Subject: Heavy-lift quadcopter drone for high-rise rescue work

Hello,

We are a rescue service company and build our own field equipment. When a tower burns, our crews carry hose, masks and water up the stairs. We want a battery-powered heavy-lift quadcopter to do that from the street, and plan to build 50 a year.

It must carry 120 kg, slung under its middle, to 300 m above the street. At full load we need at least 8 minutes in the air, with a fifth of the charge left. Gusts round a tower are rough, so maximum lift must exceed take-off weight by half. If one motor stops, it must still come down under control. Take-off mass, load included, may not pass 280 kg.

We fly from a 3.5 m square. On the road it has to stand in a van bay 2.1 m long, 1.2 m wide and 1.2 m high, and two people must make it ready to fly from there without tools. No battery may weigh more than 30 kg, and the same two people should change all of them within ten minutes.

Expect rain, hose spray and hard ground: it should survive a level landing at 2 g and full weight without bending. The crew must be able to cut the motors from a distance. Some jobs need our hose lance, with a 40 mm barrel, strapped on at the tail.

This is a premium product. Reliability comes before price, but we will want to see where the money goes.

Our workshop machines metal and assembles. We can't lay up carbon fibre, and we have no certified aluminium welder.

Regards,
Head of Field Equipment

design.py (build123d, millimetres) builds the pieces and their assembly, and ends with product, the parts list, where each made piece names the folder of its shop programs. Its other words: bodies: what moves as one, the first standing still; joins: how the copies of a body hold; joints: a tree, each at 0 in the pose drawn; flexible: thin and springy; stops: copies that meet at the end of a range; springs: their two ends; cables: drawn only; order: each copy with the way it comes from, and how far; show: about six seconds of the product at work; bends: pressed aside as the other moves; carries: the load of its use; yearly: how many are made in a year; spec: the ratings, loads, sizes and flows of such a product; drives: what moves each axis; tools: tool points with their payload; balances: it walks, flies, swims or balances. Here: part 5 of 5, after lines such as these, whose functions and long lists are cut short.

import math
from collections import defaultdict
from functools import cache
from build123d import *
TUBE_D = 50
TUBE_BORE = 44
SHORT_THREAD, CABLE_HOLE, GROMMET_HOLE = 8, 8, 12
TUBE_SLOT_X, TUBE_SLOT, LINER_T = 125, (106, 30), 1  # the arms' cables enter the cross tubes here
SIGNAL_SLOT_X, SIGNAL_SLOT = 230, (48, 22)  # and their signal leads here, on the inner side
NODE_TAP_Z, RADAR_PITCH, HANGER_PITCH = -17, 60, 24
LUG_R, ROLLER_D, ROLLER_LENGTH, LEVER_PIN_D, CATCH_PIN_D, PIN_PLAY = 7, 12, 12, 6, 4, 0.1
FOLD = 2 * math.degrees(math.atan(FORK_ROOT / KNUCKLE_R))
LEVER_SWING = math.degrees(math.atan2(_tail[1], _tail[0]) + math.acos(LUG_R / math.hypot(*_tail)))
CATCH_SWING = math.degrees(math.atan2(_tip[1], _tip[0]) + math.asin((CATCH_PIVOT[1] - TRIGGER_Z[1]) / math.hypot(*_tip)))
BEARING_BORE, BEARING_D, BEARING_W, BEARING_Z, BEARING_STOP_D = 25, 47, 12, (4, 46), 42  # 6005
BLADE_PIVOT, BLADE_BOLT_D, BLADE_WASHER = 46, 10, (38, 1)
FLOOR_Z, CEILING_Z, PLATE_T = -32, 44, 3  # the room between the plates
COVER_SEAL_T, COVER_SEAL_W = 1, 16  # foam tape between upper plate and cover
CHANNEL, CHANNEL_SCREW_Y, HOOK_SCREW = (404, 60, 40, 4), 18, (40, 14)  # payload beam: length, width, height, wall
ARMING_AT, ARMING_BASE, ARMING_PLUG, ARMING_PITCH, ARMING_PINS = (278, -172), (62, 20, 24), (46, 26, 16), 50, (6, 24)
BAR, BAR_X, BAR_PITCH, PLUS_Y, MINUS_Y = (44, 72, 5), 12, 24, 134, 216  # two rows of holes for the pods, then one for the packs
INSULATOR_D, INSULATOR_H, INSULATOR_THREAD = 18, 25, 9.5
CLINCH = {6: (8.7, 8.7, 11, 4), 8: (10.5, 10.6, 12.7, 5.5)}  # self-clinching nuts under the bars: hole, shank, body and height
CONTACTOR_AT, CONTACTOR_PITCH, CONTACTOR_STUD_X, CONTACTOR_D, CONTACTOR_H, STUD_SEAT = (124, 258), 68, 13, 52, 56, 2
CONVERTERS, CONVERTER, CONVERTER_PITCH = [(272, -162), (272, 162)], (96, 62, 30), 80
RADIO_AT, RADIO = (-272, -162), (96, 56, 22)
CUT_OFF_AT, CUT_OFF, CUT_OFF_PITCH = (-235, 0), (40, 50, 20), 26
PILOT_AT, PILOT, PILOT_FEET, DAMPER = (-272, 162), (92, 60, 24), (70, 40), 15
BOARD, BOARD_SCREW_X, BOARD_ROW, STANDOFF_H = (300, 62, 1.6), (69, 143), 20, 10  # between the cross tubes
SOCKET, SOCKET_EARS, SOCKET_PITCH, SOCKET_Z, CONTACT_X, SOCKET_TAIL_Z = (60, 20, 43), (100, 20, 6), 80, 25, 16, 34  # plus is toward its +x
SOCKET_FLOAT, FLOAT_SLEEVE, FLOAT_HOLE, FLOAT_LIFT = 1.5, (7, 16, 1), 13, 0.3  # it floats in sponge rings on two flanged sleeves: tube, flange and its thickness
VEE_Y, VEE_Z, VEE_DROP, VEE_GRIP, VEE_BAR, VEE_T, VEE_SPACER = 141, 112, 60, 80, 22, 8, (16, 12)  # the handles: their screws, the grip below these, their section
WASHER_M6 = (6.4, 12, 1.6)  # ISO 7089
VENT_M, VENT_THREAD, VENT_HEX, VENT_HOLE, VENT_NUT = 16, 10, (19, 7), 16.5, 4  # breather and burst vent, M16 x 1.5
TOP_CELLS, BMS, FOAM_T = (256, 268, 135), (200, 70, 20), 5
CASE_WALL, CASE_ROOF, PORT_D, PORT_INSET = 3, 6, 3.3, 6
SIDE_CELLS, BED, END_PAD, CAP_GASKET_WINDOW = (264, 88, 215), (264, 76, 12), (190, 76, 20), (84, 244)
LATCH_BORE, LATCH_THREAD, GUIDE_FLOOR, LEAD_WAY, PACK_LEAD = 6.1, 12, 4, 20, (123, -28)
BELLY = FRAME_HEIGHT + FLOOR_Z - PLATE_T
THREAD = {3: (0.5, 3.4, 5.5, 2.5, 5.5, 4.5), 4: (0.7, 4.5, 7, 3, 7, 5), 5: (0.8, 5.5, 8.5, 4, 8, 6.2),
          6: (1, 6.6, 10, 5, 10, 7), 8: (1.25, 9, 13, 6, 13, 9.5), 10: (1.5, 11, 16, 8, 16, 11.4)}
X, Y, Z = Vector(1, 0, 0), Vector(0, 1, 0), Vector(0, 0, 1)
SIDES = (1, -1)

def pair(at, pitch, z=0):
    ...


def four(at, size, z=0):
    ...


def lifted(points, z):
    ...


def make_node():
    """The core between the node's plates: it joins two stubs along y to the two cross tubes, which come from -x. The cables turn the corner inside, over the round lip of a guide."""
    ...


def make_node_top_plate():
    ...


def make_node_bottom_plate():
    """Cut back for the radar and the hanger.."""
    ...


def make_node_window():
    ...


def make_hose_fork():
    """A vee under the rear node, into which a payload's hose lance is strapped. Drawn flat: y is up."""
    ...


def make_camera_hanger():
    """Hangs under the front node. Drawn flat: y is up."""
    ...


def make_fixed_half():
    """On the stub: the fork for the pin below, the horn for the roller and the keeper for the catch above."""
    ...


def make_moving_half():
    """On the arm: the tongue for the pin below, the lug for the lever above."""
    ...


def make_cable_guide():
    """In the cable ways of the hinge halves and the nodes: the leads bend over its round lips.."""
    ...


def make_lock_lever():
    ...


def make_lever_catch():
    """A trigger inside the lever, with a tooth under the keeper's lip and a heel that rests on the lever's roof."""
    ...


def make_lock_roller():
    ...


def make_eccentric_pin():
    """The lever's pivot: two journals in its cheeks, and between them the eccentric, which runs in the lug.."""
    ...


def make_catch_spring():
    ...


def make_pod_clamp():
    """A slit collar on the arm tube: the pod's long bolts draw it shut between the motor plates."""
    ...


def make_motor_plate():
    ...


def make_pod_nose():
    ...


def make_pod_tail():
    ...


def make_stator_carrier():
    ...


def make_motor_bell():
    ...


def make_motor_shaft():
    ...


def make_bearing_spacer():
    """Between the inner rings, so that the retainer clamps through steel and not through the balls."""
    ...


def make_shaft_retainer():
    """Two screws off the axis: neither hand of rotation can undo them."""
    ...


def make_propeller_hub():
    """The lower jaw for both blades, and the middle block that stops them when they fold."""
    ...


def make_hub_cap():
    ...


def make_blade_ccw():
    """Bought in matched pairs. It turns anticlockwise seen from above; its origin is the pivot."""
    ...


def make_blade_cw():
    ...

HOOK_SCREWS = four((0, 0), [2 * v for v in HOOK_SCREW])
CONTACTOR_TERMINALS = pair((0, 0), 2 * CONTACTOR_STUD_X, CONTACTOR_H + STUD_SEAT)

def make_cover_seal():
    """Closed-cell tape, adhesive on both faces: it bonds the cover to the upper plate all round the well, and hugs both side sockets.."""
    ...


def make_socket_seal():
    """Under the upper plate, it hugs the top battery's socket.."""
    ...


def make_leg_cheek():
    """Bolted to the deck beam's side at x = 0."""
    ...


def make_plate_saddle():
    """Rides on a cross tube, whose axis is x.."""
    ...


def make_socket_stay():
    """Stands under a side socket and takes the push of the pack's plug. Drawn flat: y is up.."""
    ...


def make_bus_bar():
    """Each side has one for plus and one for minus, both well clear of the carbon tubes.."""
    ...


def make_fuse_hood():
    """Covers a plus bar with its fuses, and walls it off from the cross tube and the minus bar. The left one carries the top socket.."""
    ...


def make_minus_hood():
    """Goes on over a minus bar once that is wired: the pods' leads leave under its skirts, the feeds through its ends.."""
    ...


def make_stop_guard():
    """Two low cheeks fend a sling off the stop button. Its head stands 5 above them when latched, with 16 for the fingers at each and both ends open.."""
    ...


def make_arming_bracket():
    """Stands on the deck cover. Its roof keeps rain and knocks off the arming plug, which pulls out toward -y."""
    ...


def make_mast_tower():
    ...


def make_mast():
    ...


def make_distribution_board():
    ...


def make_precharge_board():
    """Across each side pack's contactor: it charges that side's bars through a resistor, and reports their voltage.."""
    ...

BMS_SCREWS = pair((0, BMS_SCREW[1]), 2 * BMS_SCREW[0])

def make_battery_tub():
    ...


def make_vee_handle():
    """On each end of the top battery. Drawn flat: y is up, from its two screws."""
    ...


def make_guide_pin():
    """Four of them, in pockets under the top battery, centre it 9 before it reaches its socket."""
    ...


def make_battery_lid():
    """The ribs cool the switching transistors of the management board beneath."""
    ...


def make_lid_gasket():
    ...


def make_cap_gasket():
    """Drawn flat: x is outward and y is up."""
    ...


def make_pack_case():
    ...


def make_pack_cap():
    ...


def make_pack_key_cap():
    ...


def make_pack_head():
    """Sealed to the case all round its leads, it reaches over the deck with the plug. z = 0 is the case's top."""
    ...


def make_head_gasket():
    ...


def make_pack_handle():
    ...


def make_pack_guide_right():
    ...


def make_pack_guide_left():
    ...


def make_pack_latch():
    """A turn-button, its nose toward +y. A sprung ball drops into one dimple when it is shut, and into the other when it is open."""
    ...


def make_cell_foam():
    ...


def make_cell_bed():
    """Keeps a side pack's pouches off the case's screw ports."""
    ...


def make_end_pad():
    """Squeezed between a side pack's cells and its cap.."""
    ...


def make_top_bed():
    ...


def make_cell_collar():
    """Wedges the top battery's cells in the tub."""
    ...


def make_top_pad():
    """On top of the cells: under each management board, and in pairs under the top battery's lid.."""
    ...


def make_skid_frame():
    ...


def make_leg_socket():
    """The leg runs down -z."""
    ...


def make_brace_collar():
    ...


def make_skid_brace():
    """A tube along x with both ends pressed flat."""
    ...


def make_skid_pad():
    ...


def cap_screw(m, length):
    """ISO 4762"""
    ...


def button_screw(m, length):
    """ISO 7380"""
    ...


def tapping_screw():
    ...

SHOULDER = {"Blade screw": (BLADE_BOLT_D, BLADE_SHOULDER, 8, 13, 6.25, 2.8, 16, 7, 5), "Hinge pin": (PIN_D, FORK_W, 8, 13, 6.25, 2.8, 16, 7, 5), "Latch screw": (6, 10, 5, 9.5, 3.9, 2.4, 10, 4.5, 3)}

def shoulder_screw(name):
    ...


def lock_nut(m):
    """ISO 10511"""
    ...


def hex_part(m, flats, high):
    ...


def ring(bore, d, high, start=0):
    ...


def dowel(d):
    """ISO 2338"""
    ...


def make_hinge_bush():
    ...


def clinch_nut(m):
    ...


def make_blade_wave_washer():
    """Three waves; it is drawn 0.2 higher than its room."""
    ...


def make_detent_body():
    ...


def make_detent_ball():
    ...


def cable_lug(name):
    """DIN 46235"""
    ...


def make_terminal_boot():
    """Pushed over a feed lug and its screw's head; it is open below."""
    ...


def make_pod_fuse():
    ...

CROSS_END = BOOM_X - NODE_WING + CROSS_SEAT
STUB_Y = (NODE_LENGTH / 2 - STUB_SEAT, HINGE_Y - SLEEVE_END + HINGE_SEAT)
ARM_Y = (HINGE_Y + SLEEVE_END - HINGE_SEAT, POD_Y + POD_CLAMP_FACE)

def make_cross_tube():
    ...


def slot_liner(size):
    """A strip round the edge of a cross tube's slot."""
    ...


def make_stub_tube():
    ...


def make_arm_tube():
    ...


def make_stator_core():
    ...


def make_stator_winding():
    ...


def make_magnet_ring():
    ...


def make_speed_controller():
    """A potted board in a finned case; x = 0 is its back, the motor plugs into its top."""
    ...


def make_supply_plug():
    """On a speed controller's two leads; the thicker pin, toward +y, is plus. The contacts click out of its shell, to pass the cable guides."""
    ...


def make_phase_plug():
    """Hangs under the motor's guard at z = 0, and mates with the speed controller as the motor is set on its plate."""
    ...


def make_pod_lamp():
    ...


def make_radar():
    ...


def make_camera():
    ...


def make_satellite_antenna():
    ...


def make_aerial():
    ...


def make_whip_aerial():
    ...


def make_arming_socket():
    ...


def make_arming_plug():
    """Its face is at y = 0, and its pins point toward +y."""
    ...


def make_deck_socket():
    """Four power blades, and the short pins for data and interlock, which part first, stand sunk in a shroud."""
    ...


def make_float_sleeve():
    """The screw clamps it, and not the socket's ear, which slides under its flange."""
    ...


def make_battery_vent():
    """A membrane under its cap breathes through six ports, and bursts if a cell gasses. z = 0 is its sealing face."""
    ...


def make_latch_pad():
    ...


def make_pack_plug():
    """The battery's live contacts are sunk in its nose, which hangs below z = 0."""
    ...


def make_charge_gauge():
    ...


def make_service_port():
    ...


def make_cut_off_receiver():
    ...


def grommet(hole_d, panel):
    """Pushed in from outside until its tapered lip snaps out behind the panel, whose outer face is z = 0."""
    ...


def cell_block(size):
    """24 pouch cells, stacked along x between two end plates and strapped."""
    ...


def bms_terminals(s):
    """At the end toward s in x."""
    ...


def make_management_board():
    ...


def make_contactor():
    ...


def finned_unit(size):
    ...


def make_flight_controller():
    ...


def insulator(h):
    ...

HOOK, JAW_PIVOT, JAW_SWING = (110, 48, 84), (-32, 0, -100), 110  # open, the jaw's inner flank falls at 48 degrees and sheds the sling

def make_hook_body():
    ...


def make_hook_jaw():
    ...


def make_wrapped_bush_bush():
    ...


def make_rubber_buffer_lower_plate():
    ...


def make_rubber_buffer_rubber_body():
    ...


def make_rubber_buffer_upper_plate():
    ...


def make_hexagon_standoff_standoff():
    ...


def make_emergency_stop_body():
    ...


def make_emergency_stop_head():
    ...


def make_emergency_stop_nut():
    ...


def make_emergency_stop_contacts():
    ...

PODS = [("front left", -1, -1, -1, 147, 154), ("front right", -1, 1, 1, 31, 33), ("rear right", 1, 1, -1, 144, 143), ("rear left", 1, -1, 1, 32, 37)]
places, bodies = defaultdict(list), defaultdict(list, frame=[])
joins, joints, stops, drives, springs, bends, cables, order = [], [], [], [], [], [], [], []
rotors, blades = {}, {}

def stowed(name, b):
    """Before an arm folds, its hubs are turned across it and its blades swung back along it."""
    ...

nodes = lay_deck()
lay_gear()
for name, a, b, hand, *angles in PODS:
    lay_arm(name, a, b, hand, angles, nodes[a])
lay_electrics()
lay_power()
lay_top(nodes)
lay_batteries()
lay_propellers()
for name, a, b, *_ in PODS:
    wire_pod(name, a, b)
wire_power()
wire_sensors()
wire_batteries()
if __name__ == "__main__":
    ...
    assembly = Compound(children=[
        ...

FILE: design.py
        *[at * make_socket_stay() for at in places["Socket stay"]],  # Socket stay
        *[at * make_bus_bar() for at in places["Bus bar"]],  # Bus bar
        *[at * make_distribution_board() for at in places["Distribution board"]],  # Distribution board
        *[at * make_mast_tower() for at in places["Mast tower"]],  # Mast tower
        *[at * make_mast() for at in places["Mast"]],  # Mast
        *[at * make_node() for at in places["Node"]],  # Node
        *[at * make_node_window() for at in places["Node window"]],  # Node window
        *[at * make_hose_fork() for at in places["Hose fork"]],  # Hose fork
        *[at * make_camera_hanger() for at in places["Camera hanger"]],  # Camera hanger
        *[at * make_fixed_half() for at in places["Fixed half"]],  # Fixed half
        *[at * make_moving_half() for at in places["Moving half"]],  # Moving half
        *[at * make_lock_lever() for at in places["Lock lever"]],  # Lock lever
        *[at * make_lever_catch() for at in places["Lever catch"]],  # Lever catch
        *[at * make_lock_roller() for at in places["Lock roller"]],  # Lock roller
        *[at * make_catch_spring() for at in places["Catch spring"]],  # Catch spring
        *[at * make_pod_clamp() for at in places["Pod clamp"]],  # Pod clamp
        *[at * make_motor_plate() for at in places["Motor plate"]],  # Motor plate
        *[at * make_pod_nose() for at in places["Pod nose"]],  # Pod nose
        *[at * make_pod_tail() for at in places["Pod tail"]],  # Pod tail
        *[at * make_stator_carrier() for at in places["Stator carrier"]],  # Stator carrier
        *[at * make_motor_bell() for at in places["Motor bell"]],  # Motor bell
        *[at * make_motor_shaft() for at in places["Motor shaft"]],  # Motor shaft
        *[at * make_bearing_spacer() for at in places["Bearing spacer"]],  # Bearing spacer
        *[at * make_shaft_retainer() for at in places["Shaft retainer"]],  # Shaft retainer
        *[at * make_propeller_hub() for at in places["Propeller hub"]],  # Propeller hub
        *[at * make_hub_cap() for at in places["Hub cap"]],  # Hub cap
        *[at * make_blade_ccw() for at in places["Blade ccw"]],  # Blade ccw
        *[at * make_blade_cw() for at in places["Blade cw"]],  # Blade cw
        *[at * make_skid_frame() for at in places["Skid frame"]],  # Skid frame
        *[at * make_skid_brace() for at in places["Skid brace"]],  # Skid brace
        *[at * make_leg_socket() for at in places["Leg socket"]],  # Leg socket
        *[at * make_brace_collar() for at in places["Brace collar"]],  # Brace collar
        *[at * make_skid_pad() for at in places["Skid pad"]],  # Skid pad
        *[at * make_battery_tub() for at in places["Battery tub"]],  # Battery tub
        *[at * make_battery_lid() for at in places["Battery lid"]],  # Battery lid
        *[at * make_cell_foam() for at in places["Cell foam"]],  # Cell foam
        *[at * make_cell_bed() for at in places["Cell bed"]],  # Cell bed
        *[at * make_pack_case() for at in places["Pack case"]],  # Pack case
        *[at * make_pack_cap() for at in places["Pack cap"]],  # Pack cap
        *[at * make_pack_head() for at in places["Pack head"]],  # Pack head
        *[at * make_pack_handle() for at in places["Pack handle"]],  # Pack handle
        *[at * make_pack_guide_right() for at in places["Pack guide right"]],  # Pack guide right
        *[at * make_pack_guide_left() for at in places["Pack guide left"]],  # Pack guide left
        *[at * make_pack_latch() for at in places["Pack latch"]],  # Pack latch
        *[at * make_pack_key_cap() for at in places["Pack key cap"]],  # Pack key cap
        *[at * make_cap_gasket() for at in places["Cap gasket"]],  # Cap gasket
        *[at * make_end_pad() for at in places["End pad"]],  # End pad
        *[at * make_lid_gasket() for at in places["Lid gasket"]],  # Lid gasket
        *[at * make_top_bed() for at in places["Top bed"]],  # Top bed
        *[at * make_cell_collar() for at in places["Cell collar"]],  # Cell collar
        *[at * make_top_pad() for at in places["Top pad"]],  # Top pad
        *[at * make_guide_pin() for at in places["Guide pin"]],  # Guide pin
        *[at * make_plate_saddle() for at in places["Plate saddle"]],  # Plate saddle
        *[at * make_leg_cheek() for at in places["Leg cheek"]],  # Leg cheek
        *[at * make_fuse_hood() for at in places["Fuse hood"]],  # Fuse hood
        *[at * make_stop_guard() for at in places["Stop guard"]],  # Stop guard
        *[at * make_cable_guide() for at in places["Cable guide"]],  # Cable guide
        *[at * make_head_gasket() for at in places["Head gasket"]],  # Head gasket
        *[at * make_eccentric_pin() for at in places["Eccentric pin"]],  # Eccentric pin
        *[at * make_minus_hood() for at in places["Minus hood"]],  # Minus hood
        *[at * make_cover_seal() for at in places["Cover seal"]],  # Cover seal
        *[at * make_socket_seal() for at in places["Socket seal"]],  # Socket seal
        *[at * make_precharge_board() for at in places["Precharge board"]],  # Precharge board
        *[at * make_node_top_plate() for at in places["Node top plate"]],  # Node top plate
        *[at * make_node_bottom_plate() for at in places["Node bottom plate"]],  # Node bottom plate
        *[at * make_vee_handle() for at in places["Vee handle"]],  # Vee handle
        *[at * make_arming_bracket() for at in places["Arming bracket"]],  # Arming bracket
        *[at * make_cross_tube() for at in places["Cross tube"]],  # Cross tube
        *[at * make_stub_tube() for at in places["Stub tube"]],  # Stub tube
        *[at * make_arm_tube() for at in places["Arm tube"]],  # Arm tube
        *[at * make_stator_core() for at in places["Stator core"]],  # Stator core
        *[at * make_stator_winding() for at in places["Stator winding"]],  # Stator winding
        *[at * make_magnet_ring() for at in places["Magnet ring"]],  # Magnet ring
        *[at * ring(32.4, BEARING_D, BEARING_W) for at in places["Bearing outer ring"]],  # Bearing outer ring
        *[at * ring(BEARING_BORE, 32, BEARING_W) for at in places["Bearing inner ring"]],  # Bearing inner ring
        *[at * make_speed_controller() for at in places["Speed controller"]],  # Speed controller
        *[at * make_phase_plug() for at in places["Phase plug"]],  # Phase plug
        *[at * make_supply_plug() for at in places["Supply plug"]],  # Supply plug
        *[at * make_pod_lamp() for at in places["Pod lamp"]],  # Pod lamp
        *[at * make_wrapped_bush_bush() for at in places["Blade bush"]],  # Blade bush
        *[at * ring(BLADE_BOLT_D + 0.2, *BLADE_WASHER, -BLADE_WASHER[1] / 2) for at in places["Blade washer"]],  # Blade washer
        *[at * shoulder_screw("Blade screw") for at in places["Blade screw"]],  # Blade screw
        *[at * shoulder_screw("Hinge pin") for at in places["Hinge pin"]],  # Hinge pin
        *[at * shoulder_screw("Latch screw") for at in places["Latch screw"]],  # Latch screw
        *[at * make_hinge_bush() for at in places["Hinge bush"]],  # Hinge bush
        *[at * make_radar() for at in places["Radar"]],  # Radar
        *[at * make_camera() for at in places["Camera"]],  # Camera
        *[at * make_satellite_antenna() for at in places["Satellite antenna"]],  # Satellite antenna
        *[at * make_aerial() for at in places["Aerial"]],  # Aerial
        *[at * make_whip_aerial() for at in places["Whip aerial"]],  # Whip aerial
        *[at * make_arming_socket() for at in places["Arming socket"]],  # Arming socket
        *[at * make_arming_plug() for at in places["Arming plug"]],  # Arming plug
        *[at * make_deck_socket() for at in places["Deck socket"]],  # Deck socket
        *[at * make_pack_plug() for at in places["Pack plug"]],  # Pack plug
        *[at * make_charge_gauge() for at in places["Charge gauge"]],  # Charge gauge
        *[at * make_service_port() for at in places["Service port"]],  # Service port
        *[at * make_cut_off_receiver() for at in places["Cut-off receiver"]],  # Cut-off receiver
        *[at * make_pod_fuse() for at in places["Pod fuse"]],  # Pod fuse
        *[at * cable_lug("Pod lug") for at in places["Pod lug"]],  # Pod lug
        *[at * cable_lug("Feed lug") for at in places["Feed lug"]],  # Feed lug
        *[at * cable_lug("Angled lug") for at in places["Angled lug"]],  # Angled lug
        *[at * cable_lug("Braid lug") for at in places["Braid lug"]],  # Braid lug
        *[at * make_terminal_boot() for at in places["Terminal boot"]],  # Terminal boot
        *[at * make_float_sleeve() for at in places["Float sleeve"]],  # Float sleeve
        *[at * ring(FLOAT_SLEEVE[0], FLOAT_HOLE, SOCKET_EARS[2]) for at in places["Float ring"]],  # Float ring
        *[at * make_battery_vent() for at in places["Battery vent"]],  # Battery vent
        *[at * hex_part(VENT_M, VENT_HEX[0], VENT_NUT) for at in places["Vent nut"]],  # Vent nut
        *[at * make_latch_pad() for at in places["Latch pad"]],  # Latch pad
        *[at * cell_block(SIDE_CELLS) for at in places["Side cells"]],  # Side cells
        *[at * cell_block(TOP_CELLS) for at in places["Top cells"]],  # Top cells
        *[at * make_management_board() for at in places["Management board"]],  # Management board
        *[at * make_contactor() for at in places["Contactor"]],  # Contactor
        *[at * finned_unit(CONVERTER) for at in places["Converter"]],  # Converter
        *[at * finned_unit(RADIO) for at in places["Radio"]],  # Radio
        *[at * make_flight_controller() for at in places["Flight controller"]],  # Flight controller
        *[at * make_rubber_buffer_lower_plate() for at in places["Damper stud"]],  # Damper stud
        *[at * make_rubber_buffer_rubber_body() for at in places["Damper rubber"]],  # Damper rubber
        *[at * make_rubber_buffer_upper_plate() for at in places["Damper foot"]],  # Damper foot
        *[at * insulator(INSULATOR_H) for at in places["Insulator"]],  # Insulator
        *[at * insulator(INSULATOR_H + BAR[2]) for at in places["Fuse post"]],  # Fuse post
        *[at * make_hexagon_standoff_standoff() for at in places["Standoff"]],  # Standoff
        *[at * make_emergency_stop_body() for at in places["Stop button body"]],  # Stop button body
        *[at * make_emergency_stop_head() for at in places["Stop button head"]],  # Stop button head
        *[at * make_emergency_stop_nut() for at in places["Stop button nut"]],  # Stop button nut
        *[at * make_emergency_stop_contacts() for at in places["Stop button contacts"]],  # Stop button contacts
        *[at * make_hook_body() for at in places["Hook body"]],  # Hook body
        *[at * make_hook_jaw() for at in places["Hook jaw"]],  # Hook jaw
        *[at * dowel(CATCH_PIN_D) for at in places["Dowel 4x24"]],  # Dowel 4x24
        *[at * dowel(LEVER_PIN_D) for at in places["Dowel 6x24"]],  # Dowel 6x24
        *[at * make_detent_body() for at in places["Detent body"]],  # Detent body
        *[at * make_detent_ball() for at in places["Detent ball"]],  # Detent ball
        *[at * ring(WASHER_M6[0], *VEE_SPACER) for at in places["Handle spacer"]],  # Handle spacer

        *[at * clinch_nut(6) for at in places["Clinch nut"]],  # Clinch nut
        *[at * clinch_nut(8) for at in places["Clinch nut M8"]],  # Clinch nut M8
        *[at * ring(5, 6, 10, -10) for at in places["Insert M5"]],  # Insert M5
        *[at * ring(6.4, 12, 0.5) for at in places["Wave washer"]],  # Wave washer
        *[at * grommet(GROMMET_HOLE, PLATE_T + CHANNEL[3]) for at in places["Deck grommet"]],  # Deck grommet
        *[at * grommet(LEAD_WAY, CASE_ROOF) for at in places["Pack grommet"]],  # Pack grommet
        *[at * make_blade_wave_washer() for at in places["Blade wave washer"]],  # Blade wave washer
        *[at * slot_liner(TUBE_SLOT) for at in places["Slot liner"]],  # Slot liner
        *[at * slot_liner(SIGNAL_SLOT) for at in places["Signal liner"]],  # Signal liner
        *[at * hex_part(8, 13, 4) for at in places["Thin nut M8"]],  # Thin nut M8
        *[at * ring(5.3, 10, COVER_SEAL_T) for at in places["Washer M5"]],  # Washer M5
        *[at * ring(*WASHER_M6) for at in places["Washer M6"]],  # Washer M6
        *[at * tapping_screw() for at in places["Tapping screw"]],  # Tapping screw
        *[at * button_screw(3, 6) for at in places["Button screw M3x6"]],  # Button screw M3x6
        *[at * button_screw(3, 8) for at in places["Button screw M3x8"]],  # Button screw M3x8
        *[at * button_screw(3, 12) for at in places["Button screw M3x12"]],  # Button screw M3x12
        *[at * button_screw(4, 6) for at in places["Button screw M4x6"]],  # Button screw M4x6
        *[at * button_screw(4, 8) for at in places["Button screw M4x8"]],  # Button screw M4x8
        *[at * button_screw(4, 12) for at in places["Button screw M4x12"]],  # Button screw M4x12
        *[at * button_screw(4, 16) for at in places["Button screw M4x16"]],  # Button screw M4x16
        *[at * button_screw(5, 8) for at in places["Button screw M5x8"]],  # Button screw M5x8
        *[at * button_screw(5, 12) for at in places["Button screw M5x12"]],  # Button screw M5x12
        *[at * button_screw(5, 16) for at in places["Button screw M5x16"]],  # Button screw M5x16
        *[at * button_screw(6, 12) for at in places["Button screw M6x12"]],  # Button screw M6x12
        *[at * button_screw(6, 35) for at in places["Button screw M6x35"]],  # Button screw M6x35
        *[at * button_screw(8, 20) for at in places["Button screw M8x20"]],  # Button screw M8x20
        *[at * lock_nut(4) for at in places["Nut M4"]],  # Nut M4
        *[at * lock_nut(5) for at in places["Nut M5"]],  # Nut M5
        *[at * lock_nut(6) for at in places["Nut M6"]],  # Nut M6
        *[at * lock_nut(8) for at in places["Nut M8"]],  # Nut M8
        *[at * cap_screw(4, 10) for at in places["Screw M4x10"]],  # Screw M4x10
        *[at * cap_screw(4, 14) for at in places["Screw M4x14"]],  # Screw M4x14
        *[at * cap_screw(4, 25) for at in places["Screw M4x25"]],  # Screw M4x25
        *[at * cap_screw(4, 30) for at in places["Screw M4x30"]],  # Screw M4x30
        *[at * cap_screw(5, 10) for at in places["Screw M5x10"]],  # Screw M5x10
        *[at * cap_screw(5, 12) for at in places["Screw M5x12"]],  # Screw M5x12
        *[at * cap_screw(5, 30) for at in places["Screw M5x30"]],  # Screw M5x30
        *[at * cap_screw(5, 40) for at in places["Screw M5x40"]],  # Screw M5x40
        *[at * cap_screw(5, 45) for at in places["Screw M5x45"]],  # Screw M5x45
        *[at * cap_screw(6, 12) for at in places["Screw M6x12"]],  # Screw M6x12
        *[at * cap_screw(6, 16) for at in places["Screw M6x16"]],  # Screw M6x16
        *[at * cap_screw(6, 20) for at in places["Screw M6x20"]],  # Screw M6x20
        *[at * cap_screw(6, 30) for at in places["Screw M6x30"]],  # Screw M6x30
        *[at * cap_screw(6, 55) for at in places["Screw M6x55"]],  # Screw M6x55
        *[at * cap_screw(6, 75) for at in places["Screw M6x75"]],  # Screw M6x75
        *[at * cap_screw(6, 130) for at in places["Screw M6x130"]],  # Screw M6x130
        *[at * cap_screw(8, 16) for at in places["Screw M8x16"]],  # Screw M8x16
    ])


AL, HARD_AL = "aluminium 6061-T6", "aluminium 7075-T6"
# A blade pulls 5.3 kN at 2,400 rpm
BLADE = "folding blade for a 1,400 mm propeller, {}, carbon/epoxy on a foam core, spar looped round a 12 mm eye, matched in pairs, rated 2,600 rpm, proof load 18 kN"
BLACK, BLACK_PLASTIC, CARBON = "#18181a anodised aluminium", "#18181a plastic", "#242426 plastic"
MOTOR = "frameless outrunner motor 134 x 30, 36 slots, 42 poles, 34 rpm/V, 88.8 V, 30 N m, 55 N m peak"
ARMING = "two-pole arming plug with its socket, 24 V 10 A"
STOP = "emergency stop button 16 mm, 30 mm head, twist release, 2 NC"
BUFFER = "hollow silicone mount 15 x 15 M4, 0.25 N/mm, stud 10 mm and tapped hole"
PLUNGER = "press-in ball plunger 4 x 6, ball 3, 4 to 9 N"
RELEASE = "electric cargo release hook with a self-locking worm actuator and a hand release, 24 V 72 W, 45 N m, 200 kg"
SPONGE = "foam"  # gaskets and seals are of closed-cell EPDM
STANDARD = {"Screw": "ISO4762", "Button screw": "ISO7380", "Nut": "ISO10511"}


def made(name, material, finish):
    return name, {"folder": name.lower().replace(" ", "_"), "material": material, "finish": finish}


def unit(name, material, finish, grams, threads=None):
    return {"bought": name, "material": material, "finish": finish, "grams": grams, **({"threads": threads} if threads else {})}


def threads(d, points, way, length, male=False, pitch=None):
    return [{"male": male, "d": d, "pitch": pitch or THREAD[d][0], "from": list(p), "to": list(Vector(p) + way * length)} for p in points]


def tube_of(length):
    """Its maker cuts, drills and slots it."""
    return unit(f"carbon fibre tube {TUBE_D} x {TUBE_BORE}, {length:.0f} long", "carbon fibre", CARBON, round(0.69 * length))


def shoulder_of(name, grams):
    d, length, m, thread, _, neck, *_ = SHOULDER[name]
    return unit(f"shoulder screw {d} x {length}, M{m}, ISO 7379, 12.9, zinc flake coated", "alloy steel 12.9", "zinc flake steel", grams, threads(m, [(0, 0, -neck)], -Z, thread - neck, True))


def insulator_of(h):
    return unit(f"bus bar insulator {INSULATOR_D} x {h}, M6", "polyester", "red plastic", round(0.6 * h), threads(6, [(0, 0, 0)], Z, INSULATOR_THREAD) + threads(6, [(0, 0, h)], -Z, INSULATOR_THREAD))


def spin(turns):
    return {rotor: 360 * turns * hand for rotor, (_, hand) in rotors.items()}


def each(part, value):
    return {f"{name} {part}": value for name, *_ in PODS}


product = {
    "name": "Heavy-lift coaxial quadcopter",
    "yearly": 50,
    "pieces": dict([
        made("Lower plate", AL, BLACK),
        made("Upper plate", "aluminium 5052-H32", BLACK),
        made("Deck beam", AL, BLACK),
        made("Deck clamp", AL, BLACK),
        made("Deck cover", "ASA", "#4a4b4f plastic"),
        made("Payload beam", AL, BLACK),
        made("Socket stay", AL, BLACK),
        made("Bus bar", "copper", "tin"),
        made("Distribution board", "FR4", "green plastic"),
        made("Mast tower", AL, BLACK),
        made("Mast", AL, BLACK),
        made("Node", AL, BLACK),
        made("Node window", "acrylic", "white plastic"),
        made("Hose fork", AL, BLACK),
        made("Camera hanger", AL, BLACK),
        made("Fixed half", HARD_AL, BLACK),
        made("Moving half", HARD_AL, BLACK),
        made("Lock lever", HARD_AL, BLACK),
        made("Lever catch", HARD_AL, BLACK),
        made("Lock roller", "stainless steel 420", "stainless steel"),
        made("Catch spring", "stainless steel 304", "stainless steel"),
        made("Pod clamp", AL, BLACK),
        made("Motor plate", AL, BLACK),
        made("Pod nose", "ASA", BLACK_PLASTIC),
        made("Pod tail", "ASA", BLACK_PLASTIC),
        made("Stator carrier", AL, BLACK),
        made("Motor bell", AL, "#2b2c30 anodised aluminium"),
        made("Motor shaft", "alloy steel 42CrMo4", "zinc steel"),
        made("Bearing spacer", "stainless steel 303", "stainless steel"),
        made("Shaft retainer", "stainless steel 303", "stainless steel"),
        made("Propeller hub", HARD_AL, BLACK),
        made("Hub cap", HARD_AL, BLACK),
        made("Skid frame", AL, BLACK),
        made("Skid brace", AL, BLACK),
        made("Leg socket", AL, BLACK),
        made("Brace collar", AL, BLACK),
        made("Skid pad", "rubber EPDM", "black rubber"),
        made("Battery tub", "PC-ABS V0", BLACK_PLASTIC),
        made("Battery lid", AL, "#8c8a88 anodised aluminium"),
        made("Cell foam", "foam", "dark grey plastic"),
        made("Cell bed", "foam", "dark grey plastic"),
        made("Pack case", "aluminium 6063-T6", "#4e4441 anodised aluminium"),
        made("Pack cap", "acetal (POM)", BLACK_PLASTIC),
        made("Pack head", "PA12", "#c4c4c6 paint"),
        made("Pack handle", AL, "aluminium"),
        made("Pack guide right", AL, BLACK),
        made("Pack guide left", AL, BLACK),
        made("Pack latch", AL, BLACK),
        made("Pack key cap", "acetal (POM)", BLACK_PLASTIC),
        made("Cap gasket", SPONGE, "black rubber"),
        made("End pad", "foam", "dark grey plastic"),
        made("Lid gasket", SPONGE, "black rubber"),
        made("Top bed", "foam", "dark grey plastic"),
        made("Cell collar", "foam", "dark grey plastic"),
        made("Top pad", "foam", "dark grey plastic"),
        made("Guide pin", "stainless steel 303", "stainless steel"),
        made("Plate saddle", "PA12", "grey plastic"),
        made("Leg cheek", AL, BLACK),
        made("Fuse hood", "PA12", "grey plastic"),
        made("Stop guard", "PA12", "grey plastic"),
        made("Cable guide", "PA12", "grey plastic"),
        made("Head gasket", SPONGE, "black rubber"),
        made("Eccentric pin", "alloy steel 42CrMo4", "zinc steel"),
        made("Minus hood", "PA12", "grey plastic"),
        made("Cover seal", SPONGE, "black rubber"),
        made("Socket seal", SPONGE, "black rubber"),
        made("Precharge board", "FR4", "green plastic"),
        made("Node top plate", "aluminium 5052-H32", BLACK),
        made("Node bottom plate", "aluminium 5052-H32", BLACK),
        made("Vee handle", AL, "#6a6b6e anodised aluminium"),
        made("Arming bracket", "PA12", "#38393c plastic"),
    ]) | {
        "Cross tube": tube_of(2 * CROSS_END),
        "Stub tube": tube_of(STUB_Y[1] - STUB_Y[0]),
        "Arm tube": tube_of(ARM_Y[1] - ARM_Y[0]),
        "Blade ccw": unit(BLADE.format("anticlockwise"), "carbon fibre", CARBON, 290),
        "Blade cw": unit(BLADE.format("clockwise"), "carbon fibre", CARBON, 290),
        "Stator core": unit(MOTOR, "electrical steel", "green paint", 850),
        "Stator winding": unit(MOTOR, "copper", "copper", 620),
        "Magnet ring": unit(MOTOR, "steel", "nickel", 490),
        "Bearing outer ring": {"bought": "BEARING 6005"},
        "Bearing inner ring": {"bought": "BEARING 6005"},
        "Speed controller": unit("brushless speed controller 24S, 120 V 200 A, sensorless, DShot, keyed supply socket and three 6 mm sockets, potted in a finned case", "aluminium", BLACK, 620),
        "Phase plug": unit("motor plug, three floating 6 mm bullets, 120 V 200 A", "PA6", BLACK_PLASTIC, 22),
        "Supply plug": unit("keyed two-pole plug, 8 and 7 mm bullets for 16 mm2, 120 V 200 A", "PA6", BLACK_PLASTIC, 16),
        "Pod lamp": unit("LED position lamp 32 mm, 24 V 2 W, amber", "PC", "#c8861a plastic", 14),
        "Blade bush": unit("wrapped composite bush 10 x 12 x 12", "mild steel strip with sintered bronze and PTFE lining", "tin-plated steel", 3.11),
        "Blade washer": unit("acetal washer 10.2 x 38 x 1", "acetal", "black plastic", 1.5),
        "Blade screw": shoulder_of("Blade screw", 30),
        "Hinge pin": shoulder_of("Hinge pin", 44),
        "Latch screw": shoulder_of("Latch screw", 6),
        "Hinge bush": unit("flanged composite bush 10 x 12 x 12, flange 18", "steel", "tin-plated steel", 4.2),
        "Radar": unit("millimetre-wave radar 24 V 3 W, CAN, IP67", "PC", "#2a2b2a plastic", 140),
        "Camera": unit("pilot camera 24 V 3 W, IP67", "aluminium", BLACK, 130, threads(4, pair((0, 0), HANGER_PITCH), Z, 10)),
        "Satellite antenna": unit("satellite antenna with receiver and compass, 5 V 1 W, CAN", "ASA", "white plastic", 70),
        "Aerial": unit("stub aerial 2.4 GHz, M8 stud", "ABS", BLACK_PLASTIC, 40, threads(8, [(0, 0, 0)], -Z, 13, True)),
        "Whip aerial": unit("short whip aerial 2.4 GHz on a round base, M8 stud", "ABS", BLACK_PLASTIC, 14, threads(8, [(0, 0, 0)], -Z, 13, True)),
        "Arming socket": unit(ARMING, "PA6", BLACK_PLASTIC, 36, threads(4, pair((0, 0), ARMING_PITCH), Z, 10)),
        "Arming plug": unit(ARMING, "PA6", BLACK_PLASTIC, 24),
        "Deck socket": unit("battery inlet for a floating mount, shrouded and keyed, four blades, data and interlock pins, fused 10 A tap, 150 V 350 A, 750 A for 10 s", "PA6", BLACK_PLASTIC, 110),
        "Pack plug": unit("battery connector, keyed, four sunk power contacts, data and interlock contacts, 150 V 350 A, 750 A for 10 s", "PA6", BLACK_PLASTIC, 60),
        "Charge gauge": unit("sealed membrane strip 36 x 6.6 with four LEDs and a power button", "PET", "light grey plastic", 0.6),
        "Service port": unit("sealed USB service socket with flange and cap", "PA6", "light grey plastic", 5),
        "Cut-off receiver": unit("remote stop receiver 868 MHz, 24 V 1 W, two normally closed relay contacts, opened by its own hand transmitter, IP65", "ABS", "yellow plastic", 45, threads(4, pair((0, 0), CUT_OFF_PITCH), Z, 10)),
        "Pod fuse": unit("bolt-down fuse MEGA 200 A, 125 V DC, M6", "PA6", "blue plastic", 14),
        "Pod lug": unit("tube cable lug 16 mm2, M6", "copper, tinned", "tin", 4.9),
        "Feed lug": unit("tube cable lug 35 mm2, M8", "copper, tinned", "tin", 11),
        "Angled lug": unit("tube cable lug 35 mm2, M8, bent 45 degrees", "copper, tinned", "tin", 11),
        "Braid lug": unit("crimp lug for copper braid, M6, bent 45 degrees", "copper, tinned", "tin", 7),
        "Terminal boot": unit("push-on insulating boot for an M8 cable lug", "silicone rubber", "red rubber", 4),
        "Float sleeve": unit("flanged spacer sleeve 5.3 x 7 x 6.3, flange 16", "stainless steel", "stainless steel", 2.2),
        "Float ring": unit("sponge rubber ring 7 x 13 x 6", "foam rubber", "black rubber", 0.2),
        "Battery vent": unit("battery breather and burst vent M16 x 1.5 with its seal, IP67, opens at 0.1 bar", "PA6", BLACK_PLASTIC, 4, threads(VENT_M, [(0, 0, 0)], -Z, VENT_THREAD, True, 1.5)),
        "Vent nut": unit("gland lock nut M16 x 1.5", "brass", "nickel", 3.8, threads(VENT_M, [(0, 0, 0)], Z, VENT_NUT, False, 1.5)),
        "Latch pad": unit("push-in rubber bumper for an 8 mm hole, 5.3 high, 50 Shore A", "rubber", "black rubber", 0.3),
        "Side cells": unit("lithium-polymer battery, 24 pouch cells in series, 88.8 V 27 Ah, strapped between end plates, with thermistors and protection leads", "aluminium laminate", "aluminium", 10500),
        "Top cells": unit("lithium-polymer battery, 24 pouch cells in series, 88.8 V 54 Ah, strapped between end plates, with thermistors and protection leads", "aluminium laminate", "aluminium", 20500),
        "Management board": unit("battery management and protection module 24S, 120 V 350 A, 750 A for 10 s, with fuse and isolated CAN", "aluminium", "green plastic", 380,
                                 [t for s in SIDES for t in threads(6, bms_terminals(s).values(), X * -s, 12)] + threads(4, lifted(BMS_SCREWS, BMS[2]), -Z, 10)),
        "Contactor": unit("sealed DC contactor 450 V 500 A with auxiliary contact, coil 24 V 2 W", "PA6", "light grey plastic", 380,
                          threads(5, pair((0, 0), CONTACTOR_PITCH), Z, 10) + threads(8, CONTACTOR_TERMINALS, -Z, 15)),
        "Converter": unit("DC converter 60 to 130 V in, 24 V 150 W out, fused, IP65", "aluminium", "aluminium", 260, threads(4, pair((0, 0), CONVERTER_PITCH), Z, 10)),
        "Radio": unit("radio link 2.4 GHz, 24 V 8 W, with video input, IP65", "aluminium", BLACK, 130, threads(4, pair((0, 0), CONVERTER_PITCH), Z, 10)),
        "Flight controller": unit("flight controller with inertial sensors and barometer, two 5 V inputs 4 W, eight DShot outputs, two CAN, two analogue inputs, IP65", "aluminium", "orange paint", 110, threads(4, four((0, 0), PILOT_FEET), Z, 12)),
        "Damper stud": unit(BUFFER, "zinc steel", "zinc steel", 2.9, threads(4, [(0, 0, 0)], -Z, 10, True)),
        "Damper rubber": unit(BUFFER, "silicone rubber, 30 shore a", "black", 0.6) | {"flexible": True},
        "Damper foot": unit(BUFFER, "zinc steel", "zinc steel", 2.3, threads(4, [(0, 0, DAMPER)], -Z, 4)),
        "Insulator": insulator_of(INSULATOR_H),
        "Fuse post": insulator_of(INSULATOR_H + BAR[2]),
        "Standoff": unit("hexagon standoff M3 x 10, female-female, 5.5 across flats, brass", "brass", "brass", 1.76, threads(3, [(0, 0, 0)], Z, 5) + threads(3, [(0, 0, STANDOFF_H)], -Z, 5)),
        "Stop button body": unit(STOP, "PA6", BLACK_PLASTIC, 5, threads(16, [(0, 0, -9.5)], Z, 9, True, 1)),
        "Stop button head": unit(STOP, "PA6", "red plastic", 6),
        "Stop button nut": unit(STOP, "PA6", "grey plastic", 1.5, threads(16, [(0, 0, -5.9)], Z, 3.9, False, 1)),
        "Stop button contacts": unit(STOP, "PA6", "grey plastic", 5),
        "Hook body": unit(RELEASE, "aluminium", BLACK, 980, threads(8, HOOK_SCREWS, -Z, 16)),
        "Hook jaw": unit(RELEASE, "stainless steel", "stainless steel", 200),
        "Dowel 4x24": {"bought": "ISO2338 4x24"},
        "Dowel 6x24": {"bought": "ISO2338 6x24"},
        "Clinch nut": {"bought": "CLINCH M6"},
        "Clinch nut M8": unit("self-clinching nut M8", "steel", "zinc steel", 3.5, threads(8, [(0, 0, -0.9)], Z, CLINCH[8][3] + 0.9)),
        "Detent body": unit(PLUNGER, "stainless steel", "stainless steel", 0.35),
        "Detent ball": unit(PLUNGER, "hardened steel", "hardened steel", 0.11),
        "Handle spacer": unit("spacer sleeve 6.4 x 16 x 12", "aluminium", BLACK, 5.5),
        "Insert M5": {"bought": "INSERT M5x10"},
        "Wave washer": {"bought": "DIN137 M6"},
        "Deck grommet": unit("push-in rubber grommet for a 12 mm hole, 12 x 8, 7 mm panel", "rubber", "black rubber", 1.2),
        "Pack grommet": unit("push-in rubber grommet for a 20 mm hole, 20 x 16, 6 mm panel", "rubber", "black rubber", 2.2),
        "Blade wave washer": unit("wave spring washer 20 x 32 x 0.5, three waves, 1.5 high, 240 N at 1", "spring steel", "blackened steel", 1.9) | {"flexible": True},
        "Slot liner": unit("rubber edge strip 4.5 x 1, 250 long", "rubber", "black rubber", 1.4),
        "Signal liner": unit("rubber edge strip 4.5 x 1, 120 long", "rubber", "black rubber", 0.7),
        "Thin nut M8": {"bought": "ISO4035 M8"},
        "Washer M5": {"bought": "ISO7089 M5"},
        "Washer M6": {"bought": "ISO7089 M6"},
        "Tapping screw": {"bought": "TAPPING 4.2x19"},
    } | {name: {"bought": f"{STANDARD[kind]} {size}"} for name in places for kind, _, size in [name.rpartition(" ")] if kind in STANDARD},
    "bodies": bodies, "joins": joins, "joints": joints, "stops": stops, "springs": springs, "bends": bends, "drives": drives, "order": order,
    # 88.8 V (100.8 V charged), 510 A in hover (10 minutes on a charge) and 1,370 A for seconds. Each side has its own pair of bus bars. They are fed by 35 mm2 of silicone cable through
    #   two 500 A contactors: one from that side's pack, one from the top pack, which gives half of all and joins the two sides. Each pack has its management board, fuse and burst vent.
    #   Each of the eight speed controllers (200 A) has its own 200 A fuse, pair of 16 mm2 and keyed plug, and a plug with three leads of 10 mm2 to its sensorless motor (95 A in hover, 195 A at 55 N m).
    # Power-up: with the stop loops closed, the flight controller has each pre-charge board fill its side's bars from the side pack through a 60 ohm PTC resistor, and reads their voltage there. At 95% of that
    #   pack's, after about a second, it closes the side contactors. It closes the top pack's only if all three packs report within 1 V of each other; else it opens all again, and names the pack.
    #   An auxiliary contact then holds each contactor, whatever the controller does. A socket without its pack stays dead.
    # 24 V, 2 x 6.25 A: a converter on each side pack's socket, behind a 10 A fuse; either one alone carries all that the flight needs. Each feeds its own side's lamps. Joined by diodes they feed the
    #   flight rail (radio, cut-off receiver, camera and the three radars, each fused), and by two more diodes of 10 A, a current limiter set to 3.5 A and a fast 4 A fuse the cargo hook.
    # Two stop loops, each from its own converter and fuse, run through their own contacts of the stop button, the cut-off receiver and the arming plug; any of these opens both, and so all contactors.
    #   Diodes join them, so that no one fuse, wire or contact stops the motors. With the rotors turning, the crew uses the cut-off's transmitter.
    #   Behind them each pack has its own fuse, interlock loop through its socket, and transistor; the capacitor that bridges a bouncing contact charges through 220 ohms.
    # The upper plate and its seals are the roof of the power parts, whose terminals have boots and hoods. The deck drains through its floor; its units are splash-proof, and the boards are varnished.
    # 5 V, 2 x 2 A: a regulator on each converter, to the flight controller's two inputs; joined by diodes they feed the satellite antenna and the packs' data side, each fused.
    # Each speed controller has its own twisted DShot pair from the flight controller, two in each pod's lead; the lamp hangs on the first. CAN 1 (250 kbit/s, a star ended at its hub) joins radars,
    #   hook and antenna; CAN 2 joins the three packs. The camera's video and the service port go to the radio.
    "cables": cables,
    "tools": [{"on": "Hook jaw-1", "at": [0, 0, BELLY - CHANNEL[3] + JAW_PIVOT[2] - 28], "payload_kg": 120}],
    "carries": [{"on": ["Hook jaw-1"], "newtons": 1180}],
    "balances": True,
    "show": [
        {"move": spin(3), "seconds": 2, "steady": True},
        {"move": spin(5) | {"hook": JAW_SWING}, "seconds": 1.2, "steady": True},
        {"move": {"hook": 0} | {k: v + spin(5).get(k, 0) for name, _, b, *_ in PODS for k, v in stowed(name, b).items()} | each("catch", round(CATCH_SWING, 1)), "seconds": 1.2},
        {"move": each("lever", round(LEVER_SWING, 1)), "seconds": 0.5},
        {"move": each("arm", round(FOLD, 1)), "seconds": 1.5},
    ],
    # The mass is an estimate, 250 kg at take-off less 120 kg of payload; the loads are one pod's full thrust
    "spec": {"grams": 130000, "volts": 88.8, "loads": [{"on": f"Propeller hub-{k}", "newtons": thrust, "way": [0, 0, 1]} for k, thrust in ((1, 660), (2, 440))]},
}
